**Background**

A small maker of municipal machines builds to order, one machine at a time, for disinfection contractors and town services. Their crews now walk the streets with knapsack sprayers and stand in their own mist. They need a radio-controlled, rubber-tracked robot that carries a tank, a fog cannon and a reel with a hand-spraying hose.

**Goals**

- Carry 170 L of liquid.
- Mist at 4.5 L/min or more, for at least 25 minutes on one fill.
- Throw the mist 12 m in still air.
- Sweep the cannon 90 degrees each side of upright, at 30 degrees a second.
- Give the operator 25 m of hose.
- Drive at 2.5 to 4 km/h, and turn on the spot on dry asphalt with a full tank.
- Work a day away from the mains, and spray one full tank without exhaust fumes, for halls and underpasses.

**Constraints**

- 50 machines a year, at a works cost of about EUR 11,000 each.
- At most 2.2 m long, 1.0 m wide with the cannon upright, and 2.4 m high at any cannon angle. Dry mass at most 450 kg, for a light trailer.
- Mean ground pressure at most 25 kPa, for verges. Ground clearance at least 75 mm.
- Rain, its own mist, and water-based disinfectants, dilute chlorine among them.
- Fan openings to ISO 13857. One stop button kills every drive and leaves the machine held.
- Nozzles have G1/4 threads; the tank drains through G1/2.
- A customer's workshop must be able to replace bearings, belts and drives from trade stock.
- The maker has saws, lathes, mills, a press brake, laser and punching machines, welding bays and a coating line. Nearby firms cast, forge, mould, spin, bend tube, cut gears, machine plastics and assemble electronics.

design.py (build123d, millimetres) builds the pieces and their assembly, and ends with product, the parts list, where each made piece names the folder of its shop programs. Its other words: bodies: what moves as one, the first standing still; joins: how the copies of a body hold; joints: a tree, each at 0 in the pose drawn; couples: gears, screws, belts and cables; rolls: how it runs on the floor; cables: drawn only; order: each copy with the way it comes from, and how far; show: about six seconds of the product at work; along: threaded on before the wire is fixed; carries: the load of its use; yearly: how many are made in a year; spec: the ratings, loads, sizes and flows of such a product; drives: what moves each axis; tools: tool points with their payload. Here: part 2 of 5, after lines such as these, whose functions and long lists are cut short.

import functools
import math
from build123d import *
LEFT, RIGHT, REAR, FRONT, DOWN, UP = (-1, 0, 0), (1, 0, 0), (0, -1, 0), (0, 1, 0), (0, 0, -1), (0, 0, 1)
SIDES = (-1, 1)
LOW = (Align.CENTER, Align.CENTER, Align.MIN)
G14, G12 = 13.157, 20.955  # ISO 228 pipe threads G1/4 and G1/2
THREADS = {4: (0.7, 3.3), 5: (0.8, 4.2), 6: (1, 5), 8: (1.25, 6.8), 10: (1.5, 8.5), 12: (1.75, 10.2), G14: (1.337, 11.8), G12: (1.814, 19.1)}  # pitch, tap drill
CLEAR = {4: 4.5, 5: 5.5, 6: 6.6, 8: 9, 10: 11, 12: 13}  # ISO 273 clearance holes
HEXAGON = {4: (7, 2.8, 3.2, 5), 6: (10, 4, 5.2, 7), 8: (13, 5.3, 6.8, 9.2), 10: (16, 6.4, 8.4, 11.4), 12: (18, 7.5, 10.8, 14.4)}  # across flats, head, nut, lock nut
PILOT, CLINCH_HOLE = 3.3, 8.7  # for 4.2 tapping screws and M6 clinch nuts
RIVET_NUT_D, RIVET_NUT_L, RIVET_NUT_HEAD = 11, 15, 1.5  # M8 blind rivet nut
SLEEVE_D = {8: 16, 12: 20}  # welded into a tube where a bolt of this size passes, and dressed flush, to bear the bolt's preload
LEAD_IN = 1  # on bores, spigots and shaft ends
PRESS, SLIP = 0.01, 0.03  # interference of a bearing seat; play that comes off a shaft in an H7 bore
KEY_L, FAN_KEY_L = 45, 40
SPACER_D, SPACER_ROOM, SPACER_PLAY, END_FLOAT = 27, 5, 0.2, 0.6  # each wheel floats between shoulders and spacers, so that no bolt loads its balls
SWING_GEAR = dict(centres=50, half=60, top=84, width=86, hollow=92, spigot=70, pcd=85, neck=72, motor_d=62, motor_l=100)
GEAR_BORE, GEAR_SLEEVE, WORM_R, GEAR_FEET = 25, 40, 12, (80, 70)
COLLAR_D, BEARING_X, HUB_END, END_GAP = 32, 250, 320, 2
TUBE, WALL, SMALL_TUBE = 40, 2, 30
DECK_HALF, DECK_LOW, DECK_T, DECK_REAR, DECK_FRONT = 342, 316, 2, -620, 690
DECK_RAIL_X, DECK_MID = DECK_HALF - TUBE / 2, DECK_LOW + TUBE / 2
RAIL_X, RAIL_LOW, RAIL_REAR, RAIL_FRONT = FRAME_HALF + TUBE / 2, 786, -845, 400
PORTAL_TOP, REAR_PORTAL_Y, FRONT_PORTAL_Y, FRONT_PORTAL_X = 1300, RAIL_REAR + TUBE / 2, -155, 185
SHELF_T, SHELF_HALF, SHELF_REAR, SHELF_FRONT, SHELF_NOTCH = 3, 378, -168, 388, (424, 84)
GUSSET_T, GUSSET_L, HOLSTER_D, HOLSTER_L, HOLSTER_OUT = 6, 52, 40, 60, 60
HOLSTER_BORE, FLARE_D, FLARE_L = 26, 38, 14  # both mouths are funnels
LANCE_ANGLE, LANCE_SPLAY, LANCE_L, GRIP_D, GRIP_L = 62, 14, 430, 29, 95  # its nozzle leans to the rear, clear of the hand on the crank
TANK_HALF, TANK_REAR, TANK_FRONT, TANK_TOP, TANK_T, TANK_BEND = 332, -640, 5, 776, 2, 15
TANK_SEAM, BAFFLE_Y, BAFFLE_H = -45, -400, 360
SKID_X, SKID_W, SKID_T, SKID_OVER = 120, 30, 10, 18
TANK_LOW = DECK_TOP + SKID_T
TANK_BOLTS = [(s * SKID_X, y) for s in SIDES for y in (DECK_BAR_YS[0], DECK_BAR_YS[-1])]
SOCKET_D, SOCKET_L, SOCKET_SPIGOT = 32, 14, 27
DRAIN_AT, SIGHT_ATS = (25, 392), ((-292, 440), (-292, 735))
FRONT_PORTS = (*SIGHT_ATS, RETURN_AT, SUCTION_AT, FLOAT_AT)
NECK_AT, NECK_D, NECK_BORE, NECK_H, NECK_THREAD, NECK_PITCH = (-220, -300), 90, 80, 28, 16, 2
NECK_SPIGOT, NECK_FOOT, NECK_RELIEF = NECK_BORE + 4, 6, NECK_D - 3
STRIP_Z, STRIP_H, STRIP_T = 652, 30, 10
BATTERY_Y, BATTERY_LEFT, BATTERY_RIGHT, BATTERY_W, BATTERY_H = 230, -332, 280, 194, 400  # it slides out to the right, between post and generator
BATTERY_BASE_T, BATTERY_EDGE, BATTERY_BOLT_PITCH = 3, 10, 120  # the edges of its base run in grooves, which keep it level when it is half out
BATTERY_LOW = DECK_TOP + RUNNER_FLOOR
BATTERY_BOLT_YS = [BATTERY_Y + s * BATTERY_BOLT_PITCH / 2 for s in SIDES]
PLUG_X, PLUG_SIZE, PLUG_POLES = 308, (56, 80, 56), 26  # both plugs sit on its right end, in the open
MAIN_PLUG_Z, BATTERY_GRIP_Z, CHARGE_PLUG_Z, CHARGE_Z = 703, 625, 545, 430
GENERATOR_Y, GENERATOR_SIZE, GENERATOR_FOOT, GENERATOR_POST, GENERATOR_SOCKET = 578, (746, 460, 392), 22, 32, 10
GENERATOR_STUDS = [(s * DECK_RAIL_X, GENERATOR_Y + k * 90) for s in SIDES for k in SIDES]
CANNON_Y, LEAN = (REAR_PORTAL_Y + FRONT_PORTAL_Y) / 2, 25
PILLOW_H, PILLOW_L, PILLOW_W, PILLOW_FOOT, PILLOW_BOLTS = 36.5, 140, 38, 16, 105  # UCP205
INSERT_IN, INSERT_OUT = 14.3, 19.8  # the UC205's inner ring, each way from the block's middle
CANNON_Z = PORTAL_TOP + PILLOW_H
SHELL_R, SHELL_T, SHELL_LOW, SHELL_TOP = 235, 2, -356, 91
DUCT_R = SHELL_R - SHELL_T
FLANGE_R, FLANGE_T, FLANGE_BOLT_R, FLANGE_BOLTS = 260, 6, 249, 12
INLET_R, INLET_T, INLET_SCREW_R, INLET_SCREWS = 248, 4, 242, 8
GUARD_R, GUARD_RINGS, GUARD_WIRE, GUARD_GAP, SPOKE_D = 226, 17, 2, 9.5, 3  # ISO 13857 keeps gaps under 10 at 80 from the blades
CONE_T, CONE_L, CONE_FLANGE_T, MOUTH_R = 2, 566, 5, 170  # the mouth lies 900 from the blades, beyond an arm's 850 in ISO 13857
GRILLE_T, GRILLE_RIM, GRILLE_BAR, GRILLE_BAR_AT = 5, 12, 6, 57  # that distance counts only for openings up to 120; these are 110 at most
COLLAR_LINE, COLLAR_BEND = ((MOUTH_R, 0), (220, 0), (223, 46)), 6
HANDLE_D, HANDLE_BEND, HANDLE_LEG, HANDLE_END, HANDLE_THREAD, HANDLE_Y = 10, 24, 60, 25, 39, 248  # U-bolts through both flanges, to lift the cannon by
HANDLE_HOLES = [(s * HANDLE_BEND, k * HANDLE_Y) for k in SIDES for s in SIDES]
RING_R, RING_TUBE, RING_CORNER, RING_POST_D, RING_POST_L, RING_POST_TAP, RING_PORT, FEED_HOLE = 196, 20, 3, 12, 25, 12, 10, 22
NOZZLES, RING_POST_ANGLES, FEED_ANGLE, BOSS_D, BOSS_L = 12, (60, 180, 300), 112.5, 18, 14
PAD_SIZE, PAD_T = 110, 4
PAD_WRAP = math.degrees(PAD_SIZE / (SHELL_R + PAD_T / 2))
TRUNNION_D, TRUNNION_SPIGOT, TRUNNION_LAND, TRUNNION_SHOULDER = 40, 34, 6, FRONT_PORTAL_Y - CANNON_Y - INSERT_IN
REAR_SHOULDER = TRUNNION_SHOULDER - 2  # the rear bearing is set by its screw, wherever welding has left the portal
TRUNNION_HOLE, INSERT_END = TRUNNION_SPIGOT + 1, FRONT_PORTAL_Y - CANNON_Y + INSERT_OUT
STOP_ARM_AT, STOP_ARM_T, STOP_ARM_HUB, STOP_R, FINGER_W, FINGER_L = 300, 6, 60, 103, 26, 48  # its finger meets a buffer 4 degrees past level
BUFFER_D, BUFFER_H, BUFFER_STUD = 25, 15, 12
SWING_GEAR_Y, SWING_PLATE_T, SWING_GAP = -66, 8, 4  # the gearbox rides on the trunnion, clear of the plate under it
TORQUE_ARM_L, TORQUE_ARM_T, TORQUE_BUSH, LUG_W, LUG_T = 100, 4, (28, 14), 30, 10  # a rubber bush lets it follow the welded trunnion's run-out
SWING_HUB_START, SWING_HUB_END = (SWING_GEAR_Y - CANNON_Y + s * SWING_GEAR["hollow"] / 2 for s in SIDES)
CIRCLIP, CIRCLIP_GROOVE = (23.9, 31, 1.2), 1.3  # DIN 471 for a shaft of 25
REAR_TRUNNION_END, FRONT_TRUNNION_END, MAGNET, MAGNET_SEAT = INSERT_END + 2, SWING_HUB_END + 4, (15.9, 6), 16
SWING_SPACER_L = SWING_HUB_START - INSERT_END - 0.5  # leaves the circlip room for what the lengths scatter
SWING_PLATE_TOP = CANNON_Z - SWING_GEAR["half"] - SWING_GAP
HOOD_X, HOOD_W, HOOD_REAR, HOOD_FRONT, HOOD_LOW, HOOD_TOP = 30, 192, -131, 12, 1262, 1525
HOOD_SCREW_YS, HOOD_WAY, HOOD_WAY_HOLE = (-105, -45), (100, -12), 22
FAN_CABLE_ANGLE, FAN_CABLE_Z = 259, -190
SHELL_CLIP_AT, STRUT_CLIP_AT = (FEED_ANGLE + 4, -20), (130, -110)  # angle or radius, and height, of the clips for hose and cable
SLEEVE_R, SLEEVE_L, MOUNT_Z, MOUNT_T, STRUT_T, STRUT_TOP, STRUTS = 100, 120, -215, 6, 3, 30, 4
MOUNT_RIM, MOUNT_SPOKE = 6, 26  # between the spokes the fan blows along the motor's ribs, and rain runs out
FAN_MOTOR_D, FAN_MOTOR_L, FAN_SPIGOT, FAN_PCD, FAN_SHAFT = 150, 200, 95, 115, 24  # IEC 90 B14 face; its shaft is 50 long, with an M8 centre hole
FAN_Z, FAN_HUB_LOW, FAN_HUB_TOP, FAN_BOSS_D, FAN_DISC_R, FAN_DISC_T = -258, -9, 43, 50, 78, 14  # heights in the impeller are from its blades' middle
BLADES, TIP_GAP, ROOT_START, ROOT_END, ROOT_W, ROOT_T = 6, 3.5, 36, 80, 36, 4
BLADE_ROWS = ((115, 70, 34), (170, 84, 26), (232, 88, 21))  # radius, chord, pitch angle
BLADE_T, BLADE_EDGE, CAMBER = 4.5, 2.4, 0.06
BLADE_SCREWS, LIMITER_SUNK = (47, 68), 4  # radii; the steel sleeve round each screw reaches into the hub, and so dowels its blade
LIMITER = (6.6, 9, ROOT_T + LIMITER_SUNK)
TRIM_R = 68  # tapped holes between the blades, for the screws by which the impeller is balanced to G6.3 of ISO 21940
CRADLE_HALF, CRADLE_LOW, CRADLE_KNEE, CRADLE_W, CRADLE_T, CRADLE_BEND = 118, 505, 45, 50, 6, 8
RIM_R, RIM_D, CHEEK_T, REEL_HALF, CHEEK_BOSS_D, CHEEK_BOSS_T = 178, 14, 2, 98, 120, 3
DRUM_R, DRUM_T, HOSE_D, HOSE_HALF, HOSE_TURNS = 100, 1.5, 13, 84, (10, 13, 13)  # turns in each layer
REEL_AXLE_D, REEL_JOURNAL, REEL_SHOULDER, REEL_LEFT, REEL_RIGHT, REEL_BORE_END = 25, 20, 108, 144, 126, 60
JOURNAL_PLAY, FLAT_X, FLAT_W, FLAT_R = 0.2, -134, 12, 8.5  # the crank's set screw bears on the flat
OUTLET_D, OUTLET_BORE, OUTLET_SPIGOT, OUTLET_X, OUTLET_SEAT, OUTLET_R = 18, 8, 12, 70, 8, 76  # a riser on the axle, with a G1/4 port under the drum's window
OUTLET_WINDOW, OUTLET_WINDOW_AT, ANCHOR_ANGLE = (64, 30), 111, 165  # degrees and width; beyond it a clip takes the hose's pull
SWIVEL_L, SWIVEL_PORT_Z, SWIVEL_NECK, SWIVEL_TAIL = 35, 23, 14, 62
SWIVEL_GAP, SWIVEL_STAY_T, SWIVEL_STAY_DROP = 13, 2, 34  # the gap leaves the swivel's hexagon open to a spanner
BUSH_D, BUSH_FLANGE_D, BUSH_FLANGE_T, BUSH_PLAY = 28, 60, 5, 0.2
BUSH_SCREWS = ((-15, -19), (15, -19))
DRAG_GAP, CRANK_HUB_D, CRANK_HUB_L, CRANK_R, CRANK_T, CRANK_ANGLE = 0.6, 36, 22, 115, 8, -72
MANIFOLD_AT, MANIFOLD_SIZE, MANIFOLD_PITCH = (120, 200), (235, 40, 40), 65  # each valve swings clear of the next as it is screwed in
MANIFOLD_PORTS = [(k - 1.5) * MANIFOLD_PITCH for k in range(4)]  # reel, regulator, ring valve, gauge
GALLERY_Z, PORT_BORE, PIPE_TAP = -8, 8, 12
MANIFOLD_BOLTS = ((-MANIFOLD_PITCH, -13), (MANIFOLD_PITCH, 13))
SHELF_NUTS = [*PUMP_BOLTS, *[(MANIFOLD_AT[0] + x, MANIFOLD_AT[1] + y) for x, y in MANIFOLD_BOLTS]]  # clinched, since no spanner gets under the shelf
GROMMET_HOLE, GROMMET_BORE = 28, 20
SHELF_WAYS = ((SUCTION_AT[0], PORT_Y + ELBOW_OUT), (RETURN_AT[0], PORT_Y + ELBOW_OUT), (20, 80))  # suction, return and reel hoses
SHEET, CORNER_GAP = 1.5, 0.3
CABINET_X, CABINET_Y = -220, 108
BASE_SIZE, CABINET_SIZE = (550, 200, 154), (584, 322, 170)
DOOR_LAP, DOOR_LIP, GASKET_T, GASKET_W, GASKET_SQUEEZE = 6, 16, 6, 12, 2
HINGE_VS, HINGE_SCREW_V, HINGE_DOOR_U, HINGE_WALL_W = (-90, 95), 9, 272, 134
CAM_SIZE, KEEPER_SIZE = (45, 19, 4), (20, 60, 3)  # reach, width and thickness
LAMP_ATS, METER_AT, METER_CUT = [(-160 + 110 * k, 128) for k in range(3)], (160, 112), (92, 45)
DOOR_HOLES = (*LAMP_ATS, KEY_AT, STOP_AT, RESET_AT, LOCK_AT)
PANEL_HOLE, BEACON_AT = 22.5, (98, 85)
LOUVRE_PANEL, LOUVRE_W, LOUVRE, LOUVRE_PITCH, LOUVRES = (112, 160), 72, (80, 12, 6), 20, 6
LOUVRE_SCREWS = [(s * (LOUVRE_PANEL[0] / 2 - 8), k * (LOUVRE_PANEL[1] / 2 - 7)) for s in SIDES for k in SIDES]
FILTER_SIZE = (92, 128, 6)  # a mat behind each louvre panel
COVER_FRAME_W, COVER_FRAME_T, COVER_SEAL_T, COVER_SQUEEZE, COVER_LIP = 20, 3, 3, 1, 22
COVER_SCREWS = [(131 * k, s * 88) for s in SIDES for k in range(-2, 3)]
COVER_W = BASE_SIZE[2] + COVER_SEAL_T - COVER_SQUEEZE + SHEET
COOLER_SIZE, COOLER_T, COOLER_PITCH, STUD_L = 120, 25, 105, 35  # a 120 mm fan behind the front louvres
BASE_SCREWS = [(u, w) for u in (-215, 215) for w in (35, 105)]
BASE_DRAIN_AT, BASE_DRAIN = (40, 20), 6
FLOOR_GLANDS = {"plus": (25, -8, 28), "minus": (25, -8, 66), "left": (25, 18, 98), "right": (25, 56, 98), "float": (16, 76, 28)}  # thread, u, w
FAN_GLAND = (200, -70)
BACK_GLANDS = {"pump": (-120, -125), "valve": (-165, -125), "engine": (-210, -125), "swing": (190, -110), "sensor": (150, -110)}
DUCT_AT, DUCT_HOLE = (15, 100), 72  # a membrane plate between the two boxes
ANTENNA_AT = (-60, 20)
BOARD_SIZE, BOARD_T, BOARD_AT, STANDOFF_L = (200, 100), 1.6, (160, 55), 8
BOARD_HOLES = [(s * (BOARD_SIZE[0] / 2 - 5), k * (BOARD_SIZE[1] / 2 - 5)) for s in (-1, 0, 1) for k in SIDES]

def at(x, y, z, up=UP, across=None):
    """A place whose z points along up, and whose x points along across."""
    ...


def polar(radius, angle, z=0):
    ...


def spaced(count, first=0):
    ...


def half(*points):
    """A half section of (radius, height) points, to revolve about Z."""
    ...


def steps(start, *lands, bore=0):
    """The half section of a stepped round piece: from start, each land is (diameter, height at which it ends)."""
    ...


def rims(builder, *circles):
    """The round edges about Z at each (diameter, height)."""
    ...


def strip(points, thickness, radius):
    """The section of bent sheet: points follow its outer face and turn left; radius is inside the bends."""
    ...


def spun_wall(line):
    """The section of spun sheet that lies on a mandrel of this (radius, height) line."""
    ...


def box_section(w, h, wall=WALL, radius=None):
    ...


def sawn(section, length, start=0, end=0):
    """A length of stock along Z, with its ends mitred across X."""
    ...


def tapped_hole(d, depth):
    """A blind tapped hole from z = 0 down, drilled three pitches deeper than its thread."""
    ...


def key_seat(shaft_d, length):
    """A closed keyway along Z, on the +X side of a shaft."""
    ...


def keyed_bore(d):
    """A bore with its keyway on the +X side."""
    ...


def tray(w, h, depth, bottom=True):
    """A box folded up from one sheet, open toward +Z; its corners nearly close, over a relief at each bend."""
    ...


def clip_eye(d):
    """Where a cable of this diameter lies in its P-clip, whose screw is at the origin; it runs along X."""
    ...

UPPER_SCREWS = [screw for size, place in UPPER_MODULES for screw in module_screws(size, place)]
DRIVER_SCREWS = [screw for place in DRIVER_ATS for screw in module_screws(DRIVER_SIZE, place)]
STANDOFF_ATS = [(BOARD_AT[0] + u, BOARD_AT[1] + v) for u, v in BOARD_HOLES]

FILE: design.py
def portal_bar(post_x):
    with BuildPart() as bar:
        add(sawn(box_section(TUBE, TUBE), 2 * post_x, -45, 45))
        with Locations(*[at(0, 0, post_x + s * PILLOW_BOLTS / 2, RIGHT) for s in SIDES]):
            Hole(SLEEVE_D[12] / 2)
    return bar.part


def make_rear_portal_bar():
    return portal_bar(RAIL_X)


def make_front_portal_bar():
    with BuildPart() as bar:
        add(portal_bar(FRONT_PORTAL_X))
        with Locations(*[at(TUBE / 2, 0, FRONT_PORTAL_X + s * STOP_R, RIGHT) for s in SIDES]):
            Hole(RIVET_NUT_D / 2, 2 * WALL)  # for the buffers
    return bar.part


def make_shelf():
    with BuildPart() as shelf:
        with BuildSketch():
            with Locations((0, (SHELF_REAR + SHELF_FRONT) / 2)):
                RectangleRounded(2 * SHELF_HALF, SHELF_FRONT - SHELF_REAR, 5)
            with Locations((0, SHELF_REAR)):
                RectangleRounded(*SHELF_NOTCH, 5, mode=Mode.SUBTRACT)
            with Locations((CABINET_X - 62, CABINET_Y - 28)):
                RectangleRounded(112, 132, 10, mode=Mode.SUBTRACT)  # for the cabinet's glands
        extrude(amount=SHELF_T)
        with Locations(*SHELF_NUTS):
            Hole(CLINCH_HOLE / 2)
        with Locations(*[(CABINET_X - w, CABINET_Y - u) for u, w in BASE_SCREWS]):
            Hole(CLEAR[6] / 2)
        with Locations(*SHELF_WAYS):
            Hole(GROMMET_HOLE / 2)
    return shelf.part


def make_gusset():
    """It stands on the portal post, slanted like the lance, and carries the holster on its far edge."""
    splay = math.radians(LANCE_SPLAY)
    with BuildPart() as gusset:
        with BuildSketch():
            far = [(s * GUSSET_L / 2, HOLSTER_OUT - HOLSTER_D / 2 / math.cos(splay) - s * GUSSET_L / 2 * math.tan(splay)) for s in reversed(SIDES)]
            Polygon((-GUSSET_L / 2, 0), (GUSSET_L / 2, 0), *far, align=None)
        extrude(amount=GUSSET_T / 2, both=True)
    return gusset.part


def make_holster():
    rim, throat = HOLSTER_L / 2, HOLSTER_L / 2 - FLARE_L
    with BuildPart() as holster:
        Cylinder(HOLSTER_D / 2, HOLSTER_L)
        revolve(half((0, -rim), (FLARE_D / 2, -rim), (HOLSTER_BORE / 2, -throat), (HOLSTER_BORE / 2, throat), (FLARE_D / 2, rim), (0, rim)), axis=Axis.Z, mode=Mode.SUBTRACT)
    return holster.part


def make_swing_plate():
    rear, width = FRONT_PORTAL_Y + TUBE / 2, HOOD_W - 2 * SHEET
    with BuildPart() as plate:
        with BuildSketch() as outline:
            with Locations((HOOD_X, rear)):
                Rectangle(width, HOOD_FRONT - 2 * SHEET - rear, align=(Align.CENTER, Align.MIN))
            fillet(outline.vertices().group_by(Axis.Y)[-1], 4)
        extrude(amount=-SWING_PLATE_T)
        with Locations(HOOD_WAY):
            Hole(HOOD_WAY_HOLE / 2)  # the drive's two cables
        with Locations(*[at(HOOD_X + s * width / 2, y, -SWING_PLATE_T / 2, (s, 0, 0)) for s in SIDES for y in HOOD_SCREW_YS]):
            add(tapped_hole(4, 9), mode=Mode.SUBTRACT)
    return plate.part


def make_lug():
    """It stands on the swing plate and holds the torque arm, on whose bolt its origin lies"""
    with BuildPart() as lug:
        with BuildSketch():
            Circle(LUG_W / 2)
            Rectangle(LUG_W, CANNON_Z - SWING_PLATE_TOP, align=(Align.CENTER, Align.MAX))
        extrude(amount=LUG_T)
        Hole(10 / 2)
    return lug.part


HOOD_H, HOOD_Z = HOOD_TOP - HOOD_LOW, (HOOD_TOP + HOOD_LOW) / 2


def make_hood():
    with BuildPart() as hood:
        add(tray(HOOD_W, HOOD_H, HOOD_FRONT - HOOD_REAR, bottom=False))
        with Locations(*[at(0, SWING_PLATE_TOP - SWING_PLATE_T / 2 - HOOD_Z, HOOD_FRONT - y, RIGHT) for y in HOOD_SCREW_YS]):
            Hole(CLEAR[4] / 2)
    return hood.part


def make_hood_back():
    """Its origin lies on the trunnion, over which its slot drops."""
    low = SWING_PLATE_TOP + 8 - CANNON_Z
    with BuildPart() as back:
        with BuildSketch():
            with Locations((HOOD_X, low)):
                Rectangle(HOOD_W, HOOD_TOP - CANNON_Z - low, align=(Align.CENTER, Align.MIN))
            with Locations((0, low)):
                SlotCenterToCenter(-2 * low, COLLAR_D + 4, rotation=90, mode=Mode.SUBTRACT)
        extrude(amount=SHEET)
    return back.part


# ==== Tank

TANK_WALL_H = TANK_TOP - TANK_LOW - 2 * TANK_T


def tank_wall(line, face_y, ports):
    with BuildPart() as wall:
        extrude(strip(line, TANK_T, TANK_BEND), amount=TANK_WALL_H, dir=UP)
        with Locations(*[at(x, face_y, z - TANK_LOW - TANK_T, FRONT) for x, z in ports]):
            Hole(SOCKET_SPIGOT / 2 + 0.1, 2 * TANK_T)
    return wall.part


def make_tank_rear():
    return tank_wall(((-TANK_HALF, TANK_SEAM), (-TANK_HALF, TANK_REAR), (TANK_HALF, TANK_REAR), (TANK_HALF, TANK_SEAM)), TANK_REAR, [DRAIN_AT])


def make_tank_front():
    return tank_wall(((TANK_HALF, TANK_SEAM), (TANK_HALF, TANK_FRONT), (-TANK_HALF, TANK_FRONT), (-TANK_HALF, TANK_SEAM)), TANK_FRONT, FRONT_PORTS)


def make_tank_floor():
    with BuildPart() as floor:
        with BuildSketch():
            with Locations((0, (TANK_REAR + TANK_FRONT) / 2)):
                RectangleRounded(2 * TANK_HALF, TANK_FRONT - TANK_REAR, TANK_BEND + TANK_T)
        extrude(amount=TANK_T)
    return floor.part


def make_tank_roof():
    with BuildPart() as roof:
        add(make_tank_floor())
        with Locations(NECK_AT):
            Hole(NECK_SPIGOT / 2 + 0.1)
    return roof.part


def make_baffle():
    with BuildPart() as baffle:
        with BuildSketch() as plate:
            Rectangle(2 * (TANK_HALF - TANK_T), BAFFLE_H)
            chamfer(plate.vertices().group_by(Axis.Y)[0], 50)
            with GridLocations(200, 1, 3, 1):
                Circle(50, mode=Mode.SUBTRACT)
        extrude(amount=TANK_T)
    return baffle.part


def make_skid():
    rear, front = TANK_BOLTS[0][1], TANK_BOLTS[1][1]
    with BuildPart() as skid:
        with Locations((0, (rear + front) / 2)):
            Box(SKID_W, front - rear + 2 * SKID_OVER, SKID_T, align=LOW)
        with Locations((0, rear), (0, front)):
            Hole(8 / 2)
    return skid.part


def make_socket():
    """A weld socket with a G1/2 thread."""
    with BuildPart() as socket:
        revolve(steps(-TANK_T, (SOCKET_SPIGOT, 0), (SOCKET_D, SOCKET_L), bore=G12), axis=Axis.Z)
        chamfer(rims(socket, (SOCKET_D, SOCKET_L)), LEAD_IN)
    return socket.part


def make_neck():
    """Its top is threaded M90 x 2 for the cap."""
    with BuildPart() as neck:
        revolve(steps(-TANK_T, (NECK_SPIGOT, 0), (NECK_D + 4, NECK_FOOT), (NECK_RELIEF, NECK_H - NECK_THREAD), (NECK_D, NECK_H), bore=NECK_BORE), axis=Axis.Z)
        chamfer(rims(neck, (NECK_D, NECK_H)), 1.5)
    return neck.part


def make_rubbing_strip():
    with BuildPart() as rubber:
        with BuildSketch():
            RectangleRounded(2 * (TANK_HALF - TANK_BEND - TANK_T), STRIP_H, 3)
        extrude(amount=STRIP_T)
    return rubber.part


# ==== Cannon

def make_shell():
    with BuildPart() as shell:
        revolve(steps(SHELL_LOW, (2 * SHELL_R, SHELL_TOP), bore=2 * DUCT_R), axis=Axis.Z)
        with Locations(at(0, 0, 0, FRONT)):
            Hole(TRUNNION_HOLE / 2)
        with Locations(at(*polar(SHELL_R, FAN_CABLE_ANGLE, FAN_CABLE_Z), polar(1, FAN_CABLE_ANGLE))):
            Hole(GROMMET_HOLE / 2, 10)
        with Locations(at(*polar(SHELL_R, *SHELL_CLIP_AT), polar(1, SHELL_CLIP_AT[0]))):
            Hole(PILOT / 2, 10)
    return shell.part


def flat_ring(outside_r, thickness, screw_r, screws, screw_d):
    with BuildPart() as ring:
        Cylinder(outside_r, thickness, align=LOW)
        Hole(DUCT_R)
        with PolarLocations(screw_r, screws, 180 / screws):
            Hole(screw_d / 2)
    return ring.part


def bolt_flange(thickness, hole):
    with BuildPart() as flange:
        add(flat_ring(FLANGE_R, thickness, FLANGE_BOLT_R, FLANGE_BOLTS, hole))
        with Locations(*HANDLE_HOLES):
            Hole(CLEAR[HANDLE_D] / 2)
    return flange.part


def make_flange():
    return bolt_flange(FLANGE_T, 6)


def make_inlet_ring():
    return flat_ring(INLET_R, INLET_T, INLET_SCREW_R, INLET_SCREWS, 4)


def make_trunnion_pad():
    with BuildPart() as pad:
        revolve(Rot(0, 0, -PAD_WRAP / 2) * steps(-PAD_SIZE / 2, (2 * (SHELL_R + PAD_T), PAD_SIZE / 2), bore=2 * SHELL_R), axis=Axis.Z, revolution_arc=PAD_WRAP)
        with Locations(at(SHELL_R, 0, 0, RIGHT)):
            Hole(TRUNNION_HOLE / 2, 4 * PAD_T)
    return pad.part


def trunnion(shoulder, end):
    """Heights are measured from the barrel's axis."""
    journal = GEAR_BORE - SLIP
    with BuildPart() as pin:
        revolve(steps(DUCT_R, (TRUNNION_SPIGOT, SHELL_R + PAD_T), (TRUNNION_D, shoulder - TRUNNION_LAND), (COLLAR_D, shoulder), (journal, end)), axis=Axis.Z)
        chamfer(rims(pin, (journal, end), (TRUNNION_D, shoulder - TRUNNION_LAND)), LEAD_IN)
    return pin.part


def make_rear_trunnion():
    return trunnion(REAR_SHOULDER, REAR_TRUNNION_END)


def make_front_trunnion():
    with BuildPart() as pin:
        add(trunnion(TRUNNION_SHOULDER, FRONT_TRUNNION_END))
        with Locations((0, 0, SWING_GEAR_Y - CANNON_Y)):
            add(key_seat(GEAR_BORE, KEY_L), mode=Mode.SUBTRACT)
        revolve(steps(SWING_HUB_END, (COLLAR_D, SWING_HUB_END + CIRCLIP_GROOVE), bore=CIRCLIP[0]), axis=Axis.Z, mode=Mode.SUBTRACT)
        with Locations((0, 0, FRONT_TRUNNION_END)):
            Hole(MAGNET_SEAT / 2, MAGNET[1])  # for the angle sensor's magnet, whose brass carrier keeps its field out of the steel
    return pin.part


def make_swing_spacer():
    """It lies between the front bearing and the worm wheel's hub"""
    length, bore = SWING_SPACER_L, GEAR_BORE + SPACER_PLAY
    with BuildPart() as spacer:
        revolve(steps(0, (COLLAR_D, length), bore=bore), axis=Axis.Z)
        chamfer(rims(spacer, (bore, 0), (bore, length)), 0.5)
    return spacer.part


def make_stop_arm():
    """Welded on the front trunnion; its finger reaches forward over the portal."""
    out, neck = STOP_R + STOP_ARM_T / 2, STOP_R - 5 * STOP_ARM_T
    with BuildPart() as arm:
        extrude(Plane.YZ * strip(((-STOP_ARM_HUB, 0), (out, 0), (out, FINGER_L)), STOP_ARM_T, 8), amount=STOP_ARM_HUB, both=True)
        with BuildSketch():
            Circle(STOP_ARM_HUB / 2)
            Polygon((STOP_ARM_HUB / 2, 0), (FINGER_W / 2, neck), (FINGER_W / 2, 2 * out), (-FINGER_W / 2, 2 * out), (-FINGER_W / 2, neck), (-STOP_ARM_HUB / 2, 0), align=None)
        extrude(amount=2 * FINGER_L, both=True, mode=Mode.INTERSECT)
        Hole(TRUNNION_D / 2 + 0.2)
    return arm.part


def make_strut():
    """It carries the motor's sleeve and straightens the air."""
    with BuildPart() as strut:
        with BuildSketch():
            Polygon((SLEEVE_R, MOUNT_Z), (DUCT_R - 60, MOUNT_Z + 60), (DUCT_R, MOUNT_Z + 60), (DUCT_R, STRUT_TOP), (DUCT_R - 30, STRUT_TOP), (SLEEVE_R, MOUNT_Z + SLEEVE_L), align=None)
        extrude(amount=STRUT_T / 2, both=True)
        with Locations(STRUT_CLIP_AT):
            Hole(CLEAR[4] / 2)
    return strut.part


def make_sleeve():
    with BuildPart() as sleeve:
        Cylinder(SLEEVE_R, SLEEVE_L, align=LOW)
        Hole(SLEEVE_R - SHELL_T)
    return sleeve.part


def make_motor_mount():
    with BuildPart() as mount:
        with BuildSketch() as windows:
            Circle(SLEEVE_R - SHELL_T)
            Circle(FAN_MOTOR_D / 2, mode=Mode.SUBTRACT)
            with PolarLocations(0, 2, 45, 180):
                Rectangle(2 * SLEEVE_R, MOUNT_SPOKE, mode=Mode.SUBTRACT)
            fillet(windows.vertices(), 5)
        with BuildSketch():
            Circle(SLEEVE_R + MOUNT_RIM)
        extrude(amount=MOUNT_T)
        extrude(windows.sketch, amount=MOUNT_T, both=True, mode=Mode.SUBTRACT)
        Hole(FAN_SPIGOT / 2 + 0.2)
        with PolarLocations(FAN_PCD / 2, 4, 45):
            Hole(CLEAR[8] / 2)
    return mount.part


def make_fan_hub():
    disc = (ROOT_T / 2, ROOT_T / 2 + FAN_DISC_T)
    with BuildPart() as hub:
        revolve(steps(FAN_HUB_LOW, (FAN_BOSS_D, disc[0]), (2 * FAN_DISC_R, disc[1]), (FAN_BOSS_D, FAN_HUB_TOP), bore=FAN_SHAFT), axis=Axis.Z)
        chamfer(rims(hub, (FAN_SHAFT, FAN_HUB_TOP), (FAN_BOSS_D, FAN_HUB_TOP), (FAN_BOSS_D, FAN_HUB_LOW)), LEAD_IN)
        extrude(keyed_bore(FAN_SHAFT), amount=FAN_HUB_TOP, both=True, mode=Mode.SUBTRACT)
        for radius in BLADE_SCREWS:
            with Locations(*[at(*polar(radius, angle, disc[0]), DOWN) for angle in spaced(BLADES)]):
                Hole(6 / 2)
                Hole(LIMITER[1] / 2, LIMITER_SUNK)
        with PolarLocations(TRIM_R, BLADES, 180 / BLADES):
            Hole(6 / 2)
    return hub.part


def camber_line(chord, pitch):
    """Trailing edge, middle and leading edge of a blade's section, as (y, z)."""
    y, z, _ = polar(chord / 2, pitch)
    return Vector(-y, z), Vector(0, -CAMBER * chord), Vector(y, -z)


def make_blade():
    """A twisted, cambered blade along +X on a flat root; it blows toward +Z when it turns anticlockwise, and draws along Z."""
    edge, middle = Vector(0, BLADE_EDGE / 2), Vector(0, BLADE_T / 2)
    with BuildPart() as blade:
        with BuildSketch(Plane.YZ.offset(ROOT_END)):
            Rectangle(ROOT_W, ROOT_T)
        for radius, chord, pitch in BLADE_ROWS:
            trailing, crown, leading = camber_line(chord, pitch)
            with BuildSketch(Plane.YZ.offset(radius)):
                with BuildLine():
                    back = ThreePointArc(trailing - edge, crown - middle, leading - edge)
                    face = ThreePointArc(leading + edge, crown + middle, trailing + edge)
                    Line(back @ 1, face @ 0)
                    Line(face @ 1, back @ 0)
                make_face()
        loft()
        Cylinder(DUCT_R - TIP_GAP, DUCT_R, rotation=(0, 0, 180), mode=Mode.INTERSECT)
        with Locations((ROOT_START, 0)):
            Box(ROOT_END - ROOT_START, ROOT_W, ROOT_T, align=(Align.MIN, Align.CENTER, Align.CENTER))
        with Locations(*[(radius, 0) for radius in BLADE_SCREWS]):
            Hole(LIMITER[1] / 2 + 0.05)
    return blade.part


def make_cone():
    """Rolled from one sector of sheet, with a welded seam."""
    with BuildPart() as cone:
        revolve(half((DUCT_R, 0), (DUCT_R + CONE_T, 0), (MOUTH_R + CONE_T, CONE_L), (MOUTH_R, CONE_L)), axis=Axis.Z)
    return cone.part


def make_cone_flange():
    return bolt_flange(CONE_FLANGE_T, CLEAR[6])


def make_collar():
    with BuildPart() as collar:
        revolve(spun_wall(COLLAR_LINE), axis=Axis.Z)
        with Locations(*[polar(RING_R, angle) for angle in RING_POST_ANGLES]):
            Hole(CLEAR[6] / 2)
        with Locations(polar(RING_R, FEED_ANGLE)):
            Hole(FEED_HOLE / 2)
    return collar.part


def make_mouth_grille():
    """Cut from one plate; its rim lies on the collar, round the mouth."""
    with BuildPart() as grille:
        with BuildSketch():
            Circle(MOUTH_R + GRILLE_RIM)
            Circle(MOUTH_R, mode=Mode.SUBTRACT)
            with GridLocations(2 * GRILLE_BAR_AT, 1, 2, 1):
                Rectangle(GRILLE_BAR, 2 * MOUTH_R)
            with GridLocations(1, 2 * GRILLE_BAR_AT, 1, 2):
                Rectangle(2 * MOUTH_R, GRILLE_BAR)
        extrude(amount=GRILLE_T)
    return grille.part


def make_handle():
    with BuildPart() as handle:
        with BuildLine(Plane.XZ) as path:
            Line((HANDLE_BEND, -HANDLE_END), (HANDLE_BEND, HANDLE_LEG))
            CenterArc((0, HANDLE_LEG), HANDLE_BEND, 0, 180)
            Line((-HANDLE_BEND, HANDLE_LEG), (-HANDLE_BEND, -HANDLE_END))
        with BuildSketch(Pos(HANDLE_BEND, 0, -HANDLE_END)):
            Circle(HANDLE_D / 2)
        sweep(path=path.wire())
    return handle.part


def make_nozzle_ring():
    with BuildPart() as ring:
        revolve(Plane.XZ * Pos(RING_R, 0) * box_section(RING_TUBE, RING_TUBE, radius=RING_CORNER), axis=Axis.Z)
        with Locations(*[polar(RING_R, angle, RING_TUBE / 2) for angle in spaced(NOZZLES, 360 / NOZZLES / 4)], polar(RING_R, FEED_ANGLE, -RING_TUBE / 2)):
            Hole(RING_PORT / 2, 2 * WALL)
    return ring.part


def make_boss():
    """A weld boss with a G1/4 thread."""
    with BuildPart() as boss:
        revolve(steps(0, (BOSS_D, BOSS_L), bore=G14), axis=Axis.Z)
        chamfer(rims(boss, (BOSS_D, BOSS_L)), 0.5)
    return boss.part


def make_ring_post():
    with BuildPart() as post:
        Cylinder(RING_POST_D / 2, RING_POST_L, align=LOW)
        with Locations(at(0, 0, 0, DOWN)):
            add(tapped_hole(6, RING_POST_TAP), mode=Mode.SUBTRACT)
    return post.part


# ==== Hose reel; its pieces lie along Z, which points to the right

def make_cheek():
    with BuildPart() as cheek:
        with BuildSketch():
            Circle(RIM_R - RIM_D / 2)
            with PolarLocations(RIM_R + 2, 4, 45):
                RectangleRounded(124, 136, 42, mode=Mode.SUBTRACT)
        extrude(amount=CHEEK_T)
        Hole(REEL_AXLE_D / 2 + 0.15)
    return cheek.part


def make_cheek_boss():
    with BuildPart() as boss:
        Cylinder(CHEEK_BOSS_D / 2, CHEEK_BOSS_T, align=LOW)
        Hole(REEL_AXLE_D / 2 + 0.15)
    return boss.part


def make_rim():
    with BuildPart() as rim:
        with BuildSketch(Plane.XZ):
            with Locations((RIM_R, 0)):
                Circle(RIM_D / 2)
                Circle(RIM_D / 2 - SHEET, mode=Mode.SUBTRACT)
        revolve(axis=Axis.Z)
    return rim.part


ANCHOR_X = OUTLET_X + clip_eye(HOSE_D)[0]
ANCHOR = at(*polar(DRUM_R, ANCHOR_ANGLE, ANCHOR_X), polar(1, ANCHOR_ANGLE), polar(1, ANCHOR_ANGLE - 90))


def make_drum():
    arc, wide = OUTLET_WINDOW
    with BuildPart() as drum:
        Cylinder(DRUM_R, 2 * REEL_HALF)
        Hole(DRUM_R - DRUM_T)
        window = steps(OUTLET_X - wide / 2, (2 * DRUM_R + 2, OUTLET_X + wide / 2), bore=DRUM_R)
        revolve(Rot(0, 0, OUTLET_WINDOW_AT - arc / 2) * window, axis=Axis.Z, revolution_arc=arc, mode=Mode.SUBTRACT)
        with Locations(ANCHOR):
            Hole(PILOT / 2, 2 * DRUM_T)
    return drum.part


def make_reel_axle():
    """Liquid enters at the G1/4 thread in its right end and leaves by the cross hole."""
    journal, core = REEL_JOURNAL - JOURNAL_PLAY, THREADS[G14][1]
    with BuildPart() as axle:
        revolve(steps(-REEL_LEFT, (journal, -REEL_SHOULDER), (REEL_AXLE_D, REEL_SHOULDER), (journal, REEL_RIGHT)), axis=Axis.Z)
        chamfer(rims(axle, (journal, -REEL_LEFT), (journal, REEL_RIGHT)), LEAD_IN)
        revolve(half((0, REEL_RIGHT), (0, REEL_BORE_END - 0.3 * core), (core / 2, REEL_BORE_END), (core / 2, REEL_RIGHT - PIPE_TAP), (G14 / 2, REEL_RIGHT - PIPE_TAP), (G14 / 2, REEL_RIGHT)), axis=Axis.Z, mode=Mode.SUBTRACT)
        with Locations(at(0, REEL_AXLE_D / 2, OUTLET_X, FRONT)):
            CounterBoreHole(OUTLET_BORE / 2, OUTLET_SPIGOT / 2 + 0.05, REEL_AXLE_D / 2 - OUTLET_SEAT, depth=REEL_AXLE_D / 2)
        with Locations(at(0, FLAT_R, FLAT_X, FRONT, RIGHT)):
            Box(REEL_JOURNAL, FLAT_W, REEL_JOURNAL, align=LOW, mode=Mode.SUBTRACT)
    return axle.part


def make_outlet():
    """Heights are measured from the reel's axis."""
    with BuildPart() as outlet:
        revolve(steps(OUTLET_SEAT, (OUTLET_SPIGOT, REEL_AXLE_D / 2), (OUTLET_D, OUTLET_R), bore=OUTLET_BORE), axis=Axis.Z)
        chamfer(rims(outlet, (OUTLET_SPIGOT, OUTLET_SEAT), (OUTLET_D, OUTLET_R)), 0.5)
        with Locations((0, 0, OUTLET_R)):
            add(tapped_hole(G14, PIPE_TAP), mode=Mode.SUBTRACT)
    return outlet.part


def make_swivel_stay():
    """It lies on the right bush and goes loosely round the swivel's neck, so that the body stands still"""
    port = SWIVEL_GAP + SWIVEL_PORT_Z
    with BuildPart() as stay:
        section = strip(((-SWIVEL_STAY_DROP, port + SWIVEL_NECK), (-SWIVEL_STAY_DROP, 0), (BUSH_SCREWS[0][1] + 6, 0)), SWIVEL_STAY_T, SWIVEL_STAY_T)
        extrude(Plane.YZ * section, amount=BUSH_SCREWS[1][0] + 7, both=True)
        with Locations(*BUSH_SCREWS):
            Hole(CLEAR[4] / 2)
        with Locations(at(0, 0, port, FRONT)):
            Hole(SWIVEL_NECK / 2 + 0.5)
    return stay.part


def make_bush():
    start = REEL_SHOULDER + BUSH_PLAY - CRADLE_HALF
    with BuildPart() as bush:
        revolve(steps(start, (BUSH_D, 0), (BUSH_FLANGE_D, BUSH_FLANGE_T), bore=REEL_JOURNAL), axis=Axis.Z)
        chamfer(rims(bush, (BUSH_D, start), (REEL_JOURNAL, start)), 0.5)
        with Locations(*BUSH_SCREWS):
            Hole(CLEAR[4] / 2)
    return bush.part


def make_crank_hub():
    with BuildPart() as hub:
        revolve(steps(0, (CRANK_HUB_D, CRANK_HUB_L), bore=REEL_JOURNAL), axis=Axis.Z)
        chamfer(rims(hub, (REEL_JOURNAL, 0)), 0.5)
        with Locations(at(-CRANK_HUB_D / 2, 0, CRANK_HUB_L / 2 - 1, LEFT)):
            Hole(6 / 2, CRANK_HUB_D / 2)
    return hub.part


def make_crank_arm():
    with BuildPart() as arm:
        with BuildSketch():
            Circle(CRANK_HUB_D / 2 + 4)
            with Locations((CRANK_R / 2, 0)):
                SlotCenterToCenter(CRANK_R, 24)
        extrude(amount=CRANK_T)
        with Locations((CRANK_R, 0)):
            Hole(8 / 2)
    return arm.part


# ==== Manifold and cabinet

def make_manifold():
    """One gallery from end to end, with four G1/4 ports on top."""
    length, width, height = MANIFOLD_SIZE
    core = THREADS[G14][1]
    with BuildPart() as manifold:
        Box(length, width, height)
        with Locations(*[at(s * length / 2, 0, GALLERY_Z, (s, 0, 0)) for s in SIDES]):
            CounterBoreHole(core / 2, G14 / 2, PIPE_TAP)
        with Locations(*[(x, 0, height / 2) for x in MANIFOLD_PORTS]):
            add(tapped_hole(G14, PIPE_TAP), mode=Mode.SUBTRACT)
            Hole(PORT_BORE / 2, height / 2 - GALLERY_Z)
        with Locations(*MANIFOLD_BOLTS):
            Hole(CLEAR[6] / 2)
    return manifold.part


COOLER_STUDS = [at(-BASE_SIZE[0] / 2, s * COOLER_PITCH / 2, LOUVRE_W + k * COOLER_PITCH / 2, RIGHT) for s in SIDES for k in SIDES]

def make_driver_box():
    w, h, depth = BASE_SIZE
    with BuildPart() as box:
        add(tray(w, h, depth))
        with BuildSketch(at(0, 0, LOUVRE_W, RIGHT, UP)):
            RectangleRounded(LOUVRE[0] + 4, LOUVRES * LOUVRE_PITCH + 4, 5)
        extrude(amount=w, both=True, mode=Mode.SUBTRACT)
        with Locations(*[at(0, v, LOUVRE_W + across, RIGHT) for across, v in LOUVRE_SCREWS]):
            Hole(PILOT / 2)
        with Locations(*DRIVER_SCREWS):
            Hole(CLEAR[4] / 2)
        with Locations(FAN_GLAND):
            Hole(25.5 / 2)
        with Locations(*COOLER_STUDS):
            Hole(4 / 2, 2 * SHEET)  # M4 clinch studs
        for size, u, w_at in FLOOR_GLANDS.values():
            with Locations(at(u, -h / 2, w_at, FRONT)):
                Hole((size + 0.5) / 2, 2 * SHEET)
        with Locations(*[at(u, -h / 2, w_at, FRONT) for u, w_at in BASE_SCREWS]):
            Hole(CLINCH_HOLE / 2, 2 * SHEET)
        with Locations(at(BASE_DRAIN_AT[0], -h / 2, BASE_DRAIN_AT[1], FRONT)):
            Hole(BASE_DRAIN / 2, 2 * SHEET)
        with Locations(at(DUCT_AT[0], h / 2, DUCT_AT[1], FRONT)):
            Hole(DUCT_HOLE / 2, 2 * SHEET)
    return box.part


def cover_ring(thickness, hole):
    w, h = (size - 2 * SHEET for size in BASE_SIZE[:2])
    with BuildPart() as ring:
        with BuildSketch():
            Rectangle(w, h)
            RectangleRounded(w - 2 * COVER_FRAME_W, h - 2 * COVER_FRAME_W, 4, mode=Mode.SUBTRACT)
        extrude(amount=thickness)
        with Locations(*COVER_SCREWS):
            Hole(hole / 2)
    return ring.part


def make_cover_frame():
    """Welded into the driver box's mouth, flush with its rim."""
    return cover_ring(COVER_FRAME_T, 4)


def make_cover_seal():
    return cover_ring(COVER_SEAL_T, CLEAR[4])


def make_driver_cover():
    w, h, _ = BASE_SIZE
    side = w / 2 + 0.5 + SHEET
    with BuildPart() as cover:
        extrude(Plane.XZ * strip(((side, COVER_W - COVER_LIP), (side, COVER_W), (-side, COVER_W), (-side, COVER_W - COVER_LIP)), SHEET, SHEET), amount=h / 2 - 1, both=True)
        with Locations(*[(u, v, COVER_W) for u, v in COVER_SCREWS]):
            Hole(CLEAR[4] / 2)
    return cover.part


def make_filter_frame():
    with BuildPart() as frame:
        with BuildSketch():
            Rectangle(*LOUVRE_PANEL)
            RectangleRounded(*FILTER_SIZE[:2], 6, mode=Mode.SUBTRACT)
        extrude(amount=FILTER_SIZE[2])
        with Locations(*LOUVRE_SCREWS):
            Hole(CLEAR[4] / 2)
    return frame.part


def louvre_hood(z):
    """The wedge that one stroke of the louvre tool pushes up from the level z."""
    length, width, height = LOUVRE
    with BuildPart() as wedge:
        with BuildSketch(Plane.YZ):
            Polygon((-width / 2, z), (width / 2, z), (-width / 2, z + height), align=None)
        extrude(amount=length / 2, both=True)
        for s in SIDES:
            split(bisect_by=Plane((s * length / 2, 0, z), z_dir=(s * width, 0, width)), keep=Keep.BOTTOM)
    return wedge.part


def make_louvre_panel():
    with BuildPart() as panel:
        Box(*LOUVRE_PANEL, SHEET, align=LOW)
        with GridLocations(1, LOUVRE_PITCH, 1, LOUVRES):
            add(louvre_hood(SHEET))
            add(louvre_hood(0), mode=Mode.SUBTRACT)
        with Locations(*LOUVRE_SCREWS):
            Hole(CLEAR[4] / 2)
    return panel.part


def make_cabinet():
    w, h, depth = CABINET_SIZE
    with BuildPart() as box:
        add(tray(w, h, depth))
        with Locations(*UPPER_SCREWS):
            Hole(CLEAR[4] / 2)
        with Locations(*STANDOFF_ATS):
            Hole(4.2 / 2)  # M3 clinch standoffs
        with Locations(*BACK_GLANDS.values(), ANTENNA_AT):
            Hole(16.5 / 2)
        with Locations(at(DUCT_AT[0], -h / 2, DUCT_AT[1], FRONT)):
            Hole(DUCT_HOLE / 2, 2 * SHEET)
        with Locations(at(BEACON_AT[0], h / 2, BEACON_AT[1], FRONT)):
            Hole(PANEL_HOLE / 2, 2 * SHEET)
        with Locations(*[at(w / 2, v + s * HINGE_SCREW_V, HINGE_WALL_W, RIGHT) for v in HINGE_VS for s in SIDES]):
            Hole(PILOT / 2, 2 * SHEET)
    return box.part


def make_door():
    """Drawn face down, so that u runs along -X."""
    with BuildPart() as door:
        add(tray(CABINET_SIZE[0] + 2 * DOOR_LAP, CABINET_SIZE[1] + 2 * DOOR_LAP, DOOR_LIP))
        with Locations(*[(-u, v) for u, v in DOOR_HOLES]):
            Hole(PANEL_HOLE / 2)
        with Locations((-METER_AT[0], METER_AT[1])):
            Box(*METER_CUT, 4 * SHEET, mode=Mode.SUBTRACT)
        with Locations(*[(-HINGE_DOOR_U, v + s * HINGE_SCREW_V) for v in HINGE_VS for s in SIDES]):
            Hole(PILOT / 2)
    return door.part


def make_gasket():
    w, h, _ = CABINET_SIZE
    with BuildPart() as gasket:
        with BuildSketch():
            RectangleRounded(w + DOOR_LAP, h + DOOR_LAP, 1)
            RectangleRounded(w + DOOR_LAP - 2 * GASKET_W, h + DOOR_LAP - 2 * GASKET_W, 3, mode=Mode.SUBTRACT)
        extrude(amount=GASKET_T)
    return gasket.part


def make_keeper():
    """Welded inside the front wall; the latch's cam turns in behind it, which sets the gasket's squeeze"""
    with BuildPart() as keeper:
        with BuildSketch() as outline:
            Rectangle(*KEEPER_SIZE[:2], align=(Align.MIN, Align.CENTER))
            fillet(outline.vertices().group_by(Axis.X)[-1], 8)
        extrude(amount=KEEPER_SIZE[2])
    return keeper.part


def make_control_board():
    with BuildPart() as board:
        Box(*BOARD_SIZE, BOARD_T, align=LOW)
        with Locations(*BOARD_HOLES):
            Hole(3.2 / 2)
    return board.part


# ==== Bought: fasteners, bearings and keys

def hexagon(flats, z=0):
    with BuildSketch(Plane.XY.offset(z)) as outline:
        RegularPolygon(flats / 2, 6, major_radius=False)
    return outline.sketch


@functools.cache
def bolt(d, length):
    """ISO 4017."""
    with BuildPart() as screw:
        revolve(steps(-length, (d, 0)), axis=Axis.Z)
        extrude(hexagon(HEXAGON[d][0]), amount=HEXAGON[d][1])
    return screw.part


@functools.cache
def cap_screw(d, length):
    """ISO 4762."""
    with BuildPart() as screw:
        revolve(steps(-length, (d, 0), ({3: 5.5, 4: 7, 6: 10, 8: 13}[d], d)), axis=Axis.Z)
        extrude(hexagon(0.78 * d, d), amount=-0.55 * d, mode=Mode.SUBTRACT)
    return screw.part


@functools.cache
def button_screw(d, length):
    """ISO 7380."""
    head, high = {4: (7.6, 2.2), 6: (10.5, 3.3)}[d]
    with BuildPart() as screw:
        revolve(half((0, -length), (d / 2, -length), (d / 2, 0), (head / 2, 0), (head / 2, 0.15 * high), (0.38 * head, 0.65 * high), (0.22 * head, high), (0, high)), axis=Axis.Z)
        extrude(hexagon(0.62 * d, high), amount=-0.6 * high, mode=Mode.SUBTRACT)
    return screw.part


@functools.cache
def tapping_screw(length):
    with BuildPart() as screw:
        revolve(half((0, -length), (0.4, -length), (2.1, 3.4 - length), (2.1, 0), (4, 0), (4, 2), (2.6, 3.5), (0, 3.5)), axis=Axis.Z)
        with Locations((0, 0, 3.5)), PolarLocations(0, 2, angular_range=180):
            Box(4, 0.9, 3, mode=Mode.SUBTRACT)
    return screw.part


@functools.cache
def set_screw(d, length):
    with BuildPart() as screw:
        revolve(steps(-length, (d, 0)), axis=Axis.Z)
        chamfer(rims(screw, (d, -length)), 0.6)
        extrude(hexagon(d / 2), amount=-2.3, mode=Mode.SUBTRACT)
    return screw.part


@functools.cache
def nut(d, locking=True):
    """ISO 10511, or ISO 4032 if it doesn't lock."""
    flats, _, plain, locked = HEXAGON[d]
    with BuildPart() as body:
        extrude(hexagon(flats), amount=plain)
        if locking:
            Cylinder(0.46 * flats, locked, align=LOW)
        Hole(d / 2)
    return body.part


@functools.cache
def thin_nut(d):
    """The back nut of a gland or a panel fitting."""
    with BuildPart() as body:
        extrude(hexagon(d + 5), amount=5)
        Hole(d / 2)
    return body.part


@functools.cache
def ring(bore, outside, width):
    with BuildPart() as body:
        revolve(steps(0, (outside, width), bore=bore), axis=Axis.Z)
    return body.part


def race(bore, outside, width, seat):
    """A bearing's ring, with the edges of its seat broken."""
    with BuildPart() as body:
        add(ring(bore, outside, width))
        chamfer(rims(body, (seat, 0), (seat, width)), 0.6)
    return body.part


def inner_ring(bearing):
    return race(bearing[0], bearing[1], bearing[3], bearing[0])


def outer_ring(bearing):
    return race(bearing[1] + 0.6, bearing[2], bearing[3], bearing[2])


def make_clinch_nut():
    with BuildPart() as body:
        revolve(steps(-0.9, (CLINCH_HOLE, 0), (11, 4), bore=6), axis=Axis.Z)
    return body.part


def make_rivet_nut():
    """Its body bulges behind the wall as it is set; it is drawn straight"""
    with BuildPart() as body:
        revolve(steps(-RIVET_NUT_L, (RIVET_NUT_D, 0), (RIVET_NUT_D + 4, RIVET_NUT_HEAD), bore=8), axis=Axis.Z)
        chamfer(rims(body, (RIVET_NUT_D, -RIVET_NUT_L)), 0.5)
    return body.part


def make_buffer():
    with BuildPart() as buffer:
        revolve(steps(-BUFFER_STUD, (8, 0), (BUFFER_D, BUFFER_H)), axis=Axis.Z)
        fillet(rims(buffer, (BUFFER_D, BUFFER_H)), 2)
    return buffer.part


def make_stud():
    with BuildPart() as stud:
        Cylinder(4 / 2, STUD_L, align=LOW)
    return stud.part


def make_magnet():
    with BuildPart() as magnet:
        Cylinder(MAGNET[0] / 2, MAGNET[1], align=LOW)
    return magnet.part


def make_circlip():
    with BuildPart() as clip:
        add(ring(*CIRCLIP))
        with Locations((0, CIRCLIP[1] / 2)):
            Box(3, CIRCLIP[1] / 2, 4 * CIRCLIP[2], mode=Mode.SUBTRACT)
    return clip.part


def make_pillow_block():
    with BuildPart() as block:
        with BuildSketch():
            Circle(35)
            Polygon((-42, PILLOW_FOOT - PILLOW_H), (42, PILLOW_FOOT - PILLOW_H), (33, 10), (-33, 10), align=None)
        extrude(amount=11, both=True)
        with BuildSketch(at(0, -PILLOW_H, 0, FRONT, RIGHT)):
            RectangleRounded(PILLOW_L, PILLOW_W, 8)
            with GridLocations(PILLOW_BOLTS, 1, 2, 1):
                Circle(CLEAR[12] / 2, mode=Mode.SUBTRACT)
        extrude(amount=PILLOW_FOOT)
        with Locations(at(0, 35, 0, FRONT)):
            Cylinder(4, 14)  # grease nipple
        Hole(17)
    return block.part


PILLOW_SCREW_Z = 16


def make_pillow_insert():
    with BuildPart() as insert:
        revolve(steps(-INSERT_IN, (33.8, 11.5), (38, INSERT_OUT), bore=GEAR_BORE), axis=Axis.Z)
        chamfer(rims(insert, (GEAR_BORE, -INSERT_IN)), LEAD_IN)
        with Locations(at(0, 19, PILLOW_SCREW_Z, FRONT)):
            Hole(6 / 2, 10)
    return insert.part


# ==== Bought: drives. A gear motor's output lies along Z; its input shaft lies along X, above the output, with the motor toward -X

def along_worm(gear):
    return at(0, gear["centres"], 0, LEFT)


def gear_case(gear):
    w, half_l, wheel_r = gear["width"], gear["half"], gear["centres"] - WORM_R
    with BuildPart() as case:
        with BuildSketch():
            with Locations((0, (gear["top"] - half_l) / 2)):
                RectangleRounded(2 * half_l, gear["top"] + half_l, 12)
        extrude(amount=w / 2, both=True)
        with Locations((0, gear["top"], 0)), Locations(*[(0, 0, 12 * k) for k in range(-2, 3)]):
            Box(2 * half_l, 14, 6, mode=Mode.SUBTRACT)  # cooling ribs
        Cylinder(gear["spigot"] / 2, gear["hollow"] - 1)
        with Locations(along_worm(gear)):
            Cylinder(gear["motor_d"] / 2 - 12, gear["neck"], align=LOW)
            with Locations((0, 0, gear["neck"] - 10)):
                Cylinder(gear["motor_d"] / 2 + 1, 10, align=LOW)
            with Locations((0, 0, 10 - half_l)):
                Cylinder(WORM_R + 0.1, 4 * half_l, align=LOW, mode=Mode.SUBTRACT)
        Cylinder(wheel_r + 1, 32, mode=Mode.SUBTRACT)
        Hole(GEAR_SLEEVE / 2 + 0.1)
        with Locations((0, 0, w / 2), (0, 0, -w / 2)), PolarLocations(gear["pcd"] / 2, 4):
            Hole(8 / 2, 14)
        with Locations(*[at(half_l, s * GEAR_FEET[0] / 2, k * GEAR_FEET[1] / 2, RIGHT) for s in SIDES for k in SIDES]):
            Hole(8 / 2, 14)
    return case.part


def gear_wheel(gear):
    with BuildPart() as wheel:
        Cylinder(GEAR_SLEEVE / 2, gear["hollow"])
        Cylinder(gear["centres"] - WORM_R - 0.5, 28)
        Hole(GEAR_BORE / 2)
        chamfer(rims(wheel, *[(GEAR_BORE, s * gear["hollow"] / 2) for s in SIDES]), 0.6)
        extrude(keyed_bore(GEAR_BORE), amount=gear["hollow"], both=True, mode=Mode.SUBTRACT)
    return wheel.part


def gear_stator(gear):
    """The motor's housing along Z, with its brake or encoder under the end cap."""
    d, length = gear["motor_d"], gear["motor_l"]
    with BuildPart() as stator:
        revolve(steps(0, (d, 0.72 * length), (d - 4, 0.75 * length), (d, length)), axis=Axis.Z)
        chamfer(rims(stator, (d, length)), 4)
        with Locations((0, 0, 0.38 * length)), PolarLocations(d / 2, 20):
            Box(8, d / 16, 0.56 * length, mode=Mode.SUBTRACT)  # cooling ribs
        revolve(steps(0, (2 * WORM_R + 0.2, 0.1 * length), (0.56 * d + 1, 0.66 * length), (2 * WORM_R + 0.2, 0.8 * length), (0.7 * d + 1, 0.88 * length)), axis=Axis.Z, mode=Mode.SUBTRACT)
    return stator.part


def gear_rotor(gear):
    """Pinion or worm, magnets and brake or encoder disc on one shaft."""
    d, length = gear["motor_d"], gear["motor_l"]
    with BuildPart() as rotor:
        revolve(steps(11 - gear["half"] - gear["neck"], (2 * WORM_R, 0.1 * length + 1), (0.56 * d, 0.66 * length - 1), (2 * WORM_R, 0.8 * length + 1), (0.7 * d, 0.88 * length - 1)), axis=Axis.Z)
    return rotor.part


def make_torque_arm():
    """The gearbox maker's own; it lies on the case's side and points along Y."""
    face, (eye, length) = SWING_GEAR["pcd"] / 2 + 9, TORQUE_BUSH
    with BuildPart() as arm:
        with BuildSketch():
            Circle(face)
            Polygon((face - 6, 22), (eye / 2, TORQUE_ARM_L), (-eye / 2, TORQUE_ARM_L), (6 - face, 22), align=None)
        extrude(amount=TORQUE_ARM_T)
        Hole(SWING_GEAR["spigot"] / 2 + 0.1)
        with PolarLocations(SWING_GEAR["pcd"] / 2, 4):
            Hole(CLEAR[8] / 2)
        with Locations((0, TORQUE_ARM_L, TORQUE_ARM_T / 2)):
            Cylinder(eye / 2, length - 2)  # eye with its rubber
            Cylinder(8, length)  # steel sleeve
            Hole(10.2 / 2)
    return arm.part


SENSOR_D, SENSOR_L, SENSOR_EAR = 78, 22, 8


def make_angle_sensor():
    with BuildPart() as sensor:
        Cylinder(SENSOR_D / 2 - 4, SENSOR_L, align=LOW)
        with BuildSketch():
            Circle(SENSOR_D / 2)
            SlotCenterToCenter(SWING_GEAR["pcd"], 20)
        extrude(amount=SENSOR_EAR)
        revolve(steps(0, (SWING_GEAR["spigot"] + 0.2, 4), (GEAR_SLEEVE, 8.5)), axis=Axis.Z, mode=Mode.SUBTRACT)
        with GridLocations(SWING_GEAR["pcd"], 1, 2, 1):
            Hole(CLEAR[8] / 2)
    return sensor.part


def make_fan_stator():
    with BuildPart() as stator:
        revolve(steps(-3, (FAN_SPIGOT, 0), (FAN_MOTOR_D, FAN_MOTOR_L)), axis=Axis.Z)
        chamfer(rims(stator, (FAN_MOTOR_D, FAN_MOTOR_L)), 16)
        with Locations((0, 0, FAN_MOTOR_L / 2 + 12)), PolarLocations(FAN_MOTOR_D / 2, 24, 7.5):
            Box(20, 8, FAN_MOTOR_L - 16, mode=Mode.SUBTRACT)  # cooling ribs
        revolve(steps(-3, (80, 1), (30.2, 30), (81, 160), (30.2, 185)), axis=Axis.Z, mode=Mode.SUBTRACT)
        with PolarLocations(FAN_PCD / 2, 4, 45):
            Hole(8 / 2, 14)
    return stator.part


FAN_SHOULDER, FAN_SHAFT_END = FAN_Z + FAN_HUB_TOP - MOUNT_Z, FAN_Z + FAN_HUB_LOW + END_GAP - MOUNT_Z
FAN_KEY_Z = (FAN_SHOULDER + FAN_SHAFT_END) / 2


def make_fan_rotor():
    with BuildPart() as rotor:
        revolve(steps(FAN_SHAFT_END, (FAN_SHAFT - SLIP, FAN_SHOULDER), (30, 31), (80, 159), (30, 184)), axis=Axis.Z)
        with Locations((0, 0, FAN_KEY_Z)):
            add(key_seat(FAN_SHAFT, FAN_KEY_L), mode=Mode.SUBTRACT)
        with Locations((0, 0, FAN_SHAFT_END)):
            Hole(8 / 2, 19)
    return rotor.part


def make_guard():
    """Wire rings, welded to spokes that end in eyes."""
    radii = [GUARD_R - k * (GUARD_WIRE + GUARD_GAP) for k in range(GUARD_RINGS)]
    hub, eye = radii[-1] - GUARD_WIRE / 2 - GUARD_GAP, 2 * (INLET_R - INLET_SCREW_R)
    with BuildPart() as guard:
        with BuildSketch(Plane.XZ):
            with Locations(*[(radius, SPOKE_D + GUARD_WIRE / 4) for radius in radii]):
                Circle(GUARD_WIRE / 2)
        revolve(axis=Axis.Z)
        Cylinder(hub, SPOKE_D, align=LOW)
        with Locations(*[at(0, 0, SPOKE_D / 2, polar(1, angle)) for angle in spaced(INLET_SCREWS, 180 / INLET_SCREWS)]):
            Cylinder(SPOKE_D / 2 - 0.05, INLET_SCREW_R, align=LOW)
        with PolarLocations(INLET_SCREW_R, INLET_SCREWS, 180 / INLET_SCREWS):
            Cylinder(eye / 2, SPOKE_D, align=LOW)
            Hole(CLEAR[4] / 2)
    return guard.part


# ==== Bought: supply

def make_battery():
    """Its base runs on past the right end, and turns down in front of the deck rail."""
    length, middle, face = BATTERY_RIGHT - BATTERY_LEFT, (BATTERY_LEFT + BATTERY_RIGHT) / 2, DECK_HALF + RIVET_NUT_HEAD
    with BuildPart() as battery:
        with BuildSketch():
            with Locations((middle, 0)):
                RectangleRounded(length, BATTERY_W, 6)
        extrude(amount=BATTERY_H)
        with BuildSketch(Plane.XY.offset(BATTERY_H - 22)):
            with Locations((middle, 0)):
                Rectangle(length, BATTERY_W)
                RectangleRounded(length - 2, BATTERY_W - 2, 5, mode=Mode.SUBTRACT)
        extrude(amount=2, mode=Mode.SUBTRACT)  # the lid's seam
        with BuildSketch():
            with Locations((BATTERY_LEFT, 0)):
                RectangleRounded(face + BATTERY_BASE_T - BATTERY_LEFT, BATTERY_W + 2 * BATTERY_EDGE, 8, align=(Align.MIN, Align.CENTER))
        extrude(amount=BATTERY_BASE_T)
        with Locations((face, 0, DECK_MID - 14 - BATTERY_LOW)):
            Box(BATTERY_BASE_T, BATTERY_BOLT_PITCH + 40, BATTERY_LOW + 14 - DECK_MID, align=(Align.MIN, Align.CENTER, Align.MIN))
        with Locations(*[at(face + BATTERY_BASE_T, y - BATTERY_Y, DECK_MID - BATTERY_LOW, RIGHT) for y in BATTERY_BOLT_YS]):
            Hole(CLEAR[10] / 2, BATTERY_BASE_T)
        with Locations(*[(PLUG_X, 0, z - BATTERY_LOW) for z in (MAIN_PLUG_Z, CHARGE_PLUG_Z)]):
            Box(*PLUG_SIZE)  # keyed sockets, with their plugs in them
        with BuildSketch(*[at(middle + s * length / 3, 0, BATTERY_H) for s in SIDES], at(BATTERY_RIGHT + 18, 0, BATTERY_GRIP_Z - BATTERY_LOW)):
            RectangleRounded(60, 140, 14)
            RectangleRounded(40, 120, 6, mode=Mode.SUBTRACT)
        extrude(amount=10)  # two folding handles on the lid, and a pull on the end
    return battery.part


def make_generator_frame():
    w, d, h = GENERATOR_SIZE
    post, top = GENERATOR_POST, GENERATOR_FOOT + h
    with BuildPart() as frame:
        with BuildSketch(Plane.XY.offset(GENERATOR_FOOT)):
            with GridLocations(w - post, d - post, 2, 2):
                RectangleRounded(post, post, 8)
        extrude(amount=h)
        with BuildSketch(Plane.XY.offset(GENERATOR_FOOT), Plane.XY.offset(top - 8)):
            RectangleRounded(w - 6, d - 6, 8)
        extrude(amount=8)
        with Locations(*[(x, y - GENERATOR_Y) for x, y in GENERATOR_STUDS]):
            Cylinder(14, GENERATOR_FOOT, align=LOW)
            Cylinder(8 / 2, 54, align=(Align.CENTER, Align.CENTER, Align.MAX))
        with BuildLine(Plane.XY.offset(top + 38)) as path:
            FilletPolyline((post / 2 - w / 2, d / 2 - 40), (post / 2 - w / 2, d / 2 + 75), (w / 2 - post / 2, d / 2 + 75), (w / 2 - post / 2, d / 2 - 40), radius=35)
        with BuildSketch(at(post / 2 - w / 2, d / 2 - 40, top + 38, FRONT)):
            Circle(10)
        sweep(path=path.wire())  # handle
        with Locations(*[(s * (w - post) / 2, (d - post) / 2, top) for s in SIDES]):
            Cylinder(8, 38, align=LOW)
    return frame.part
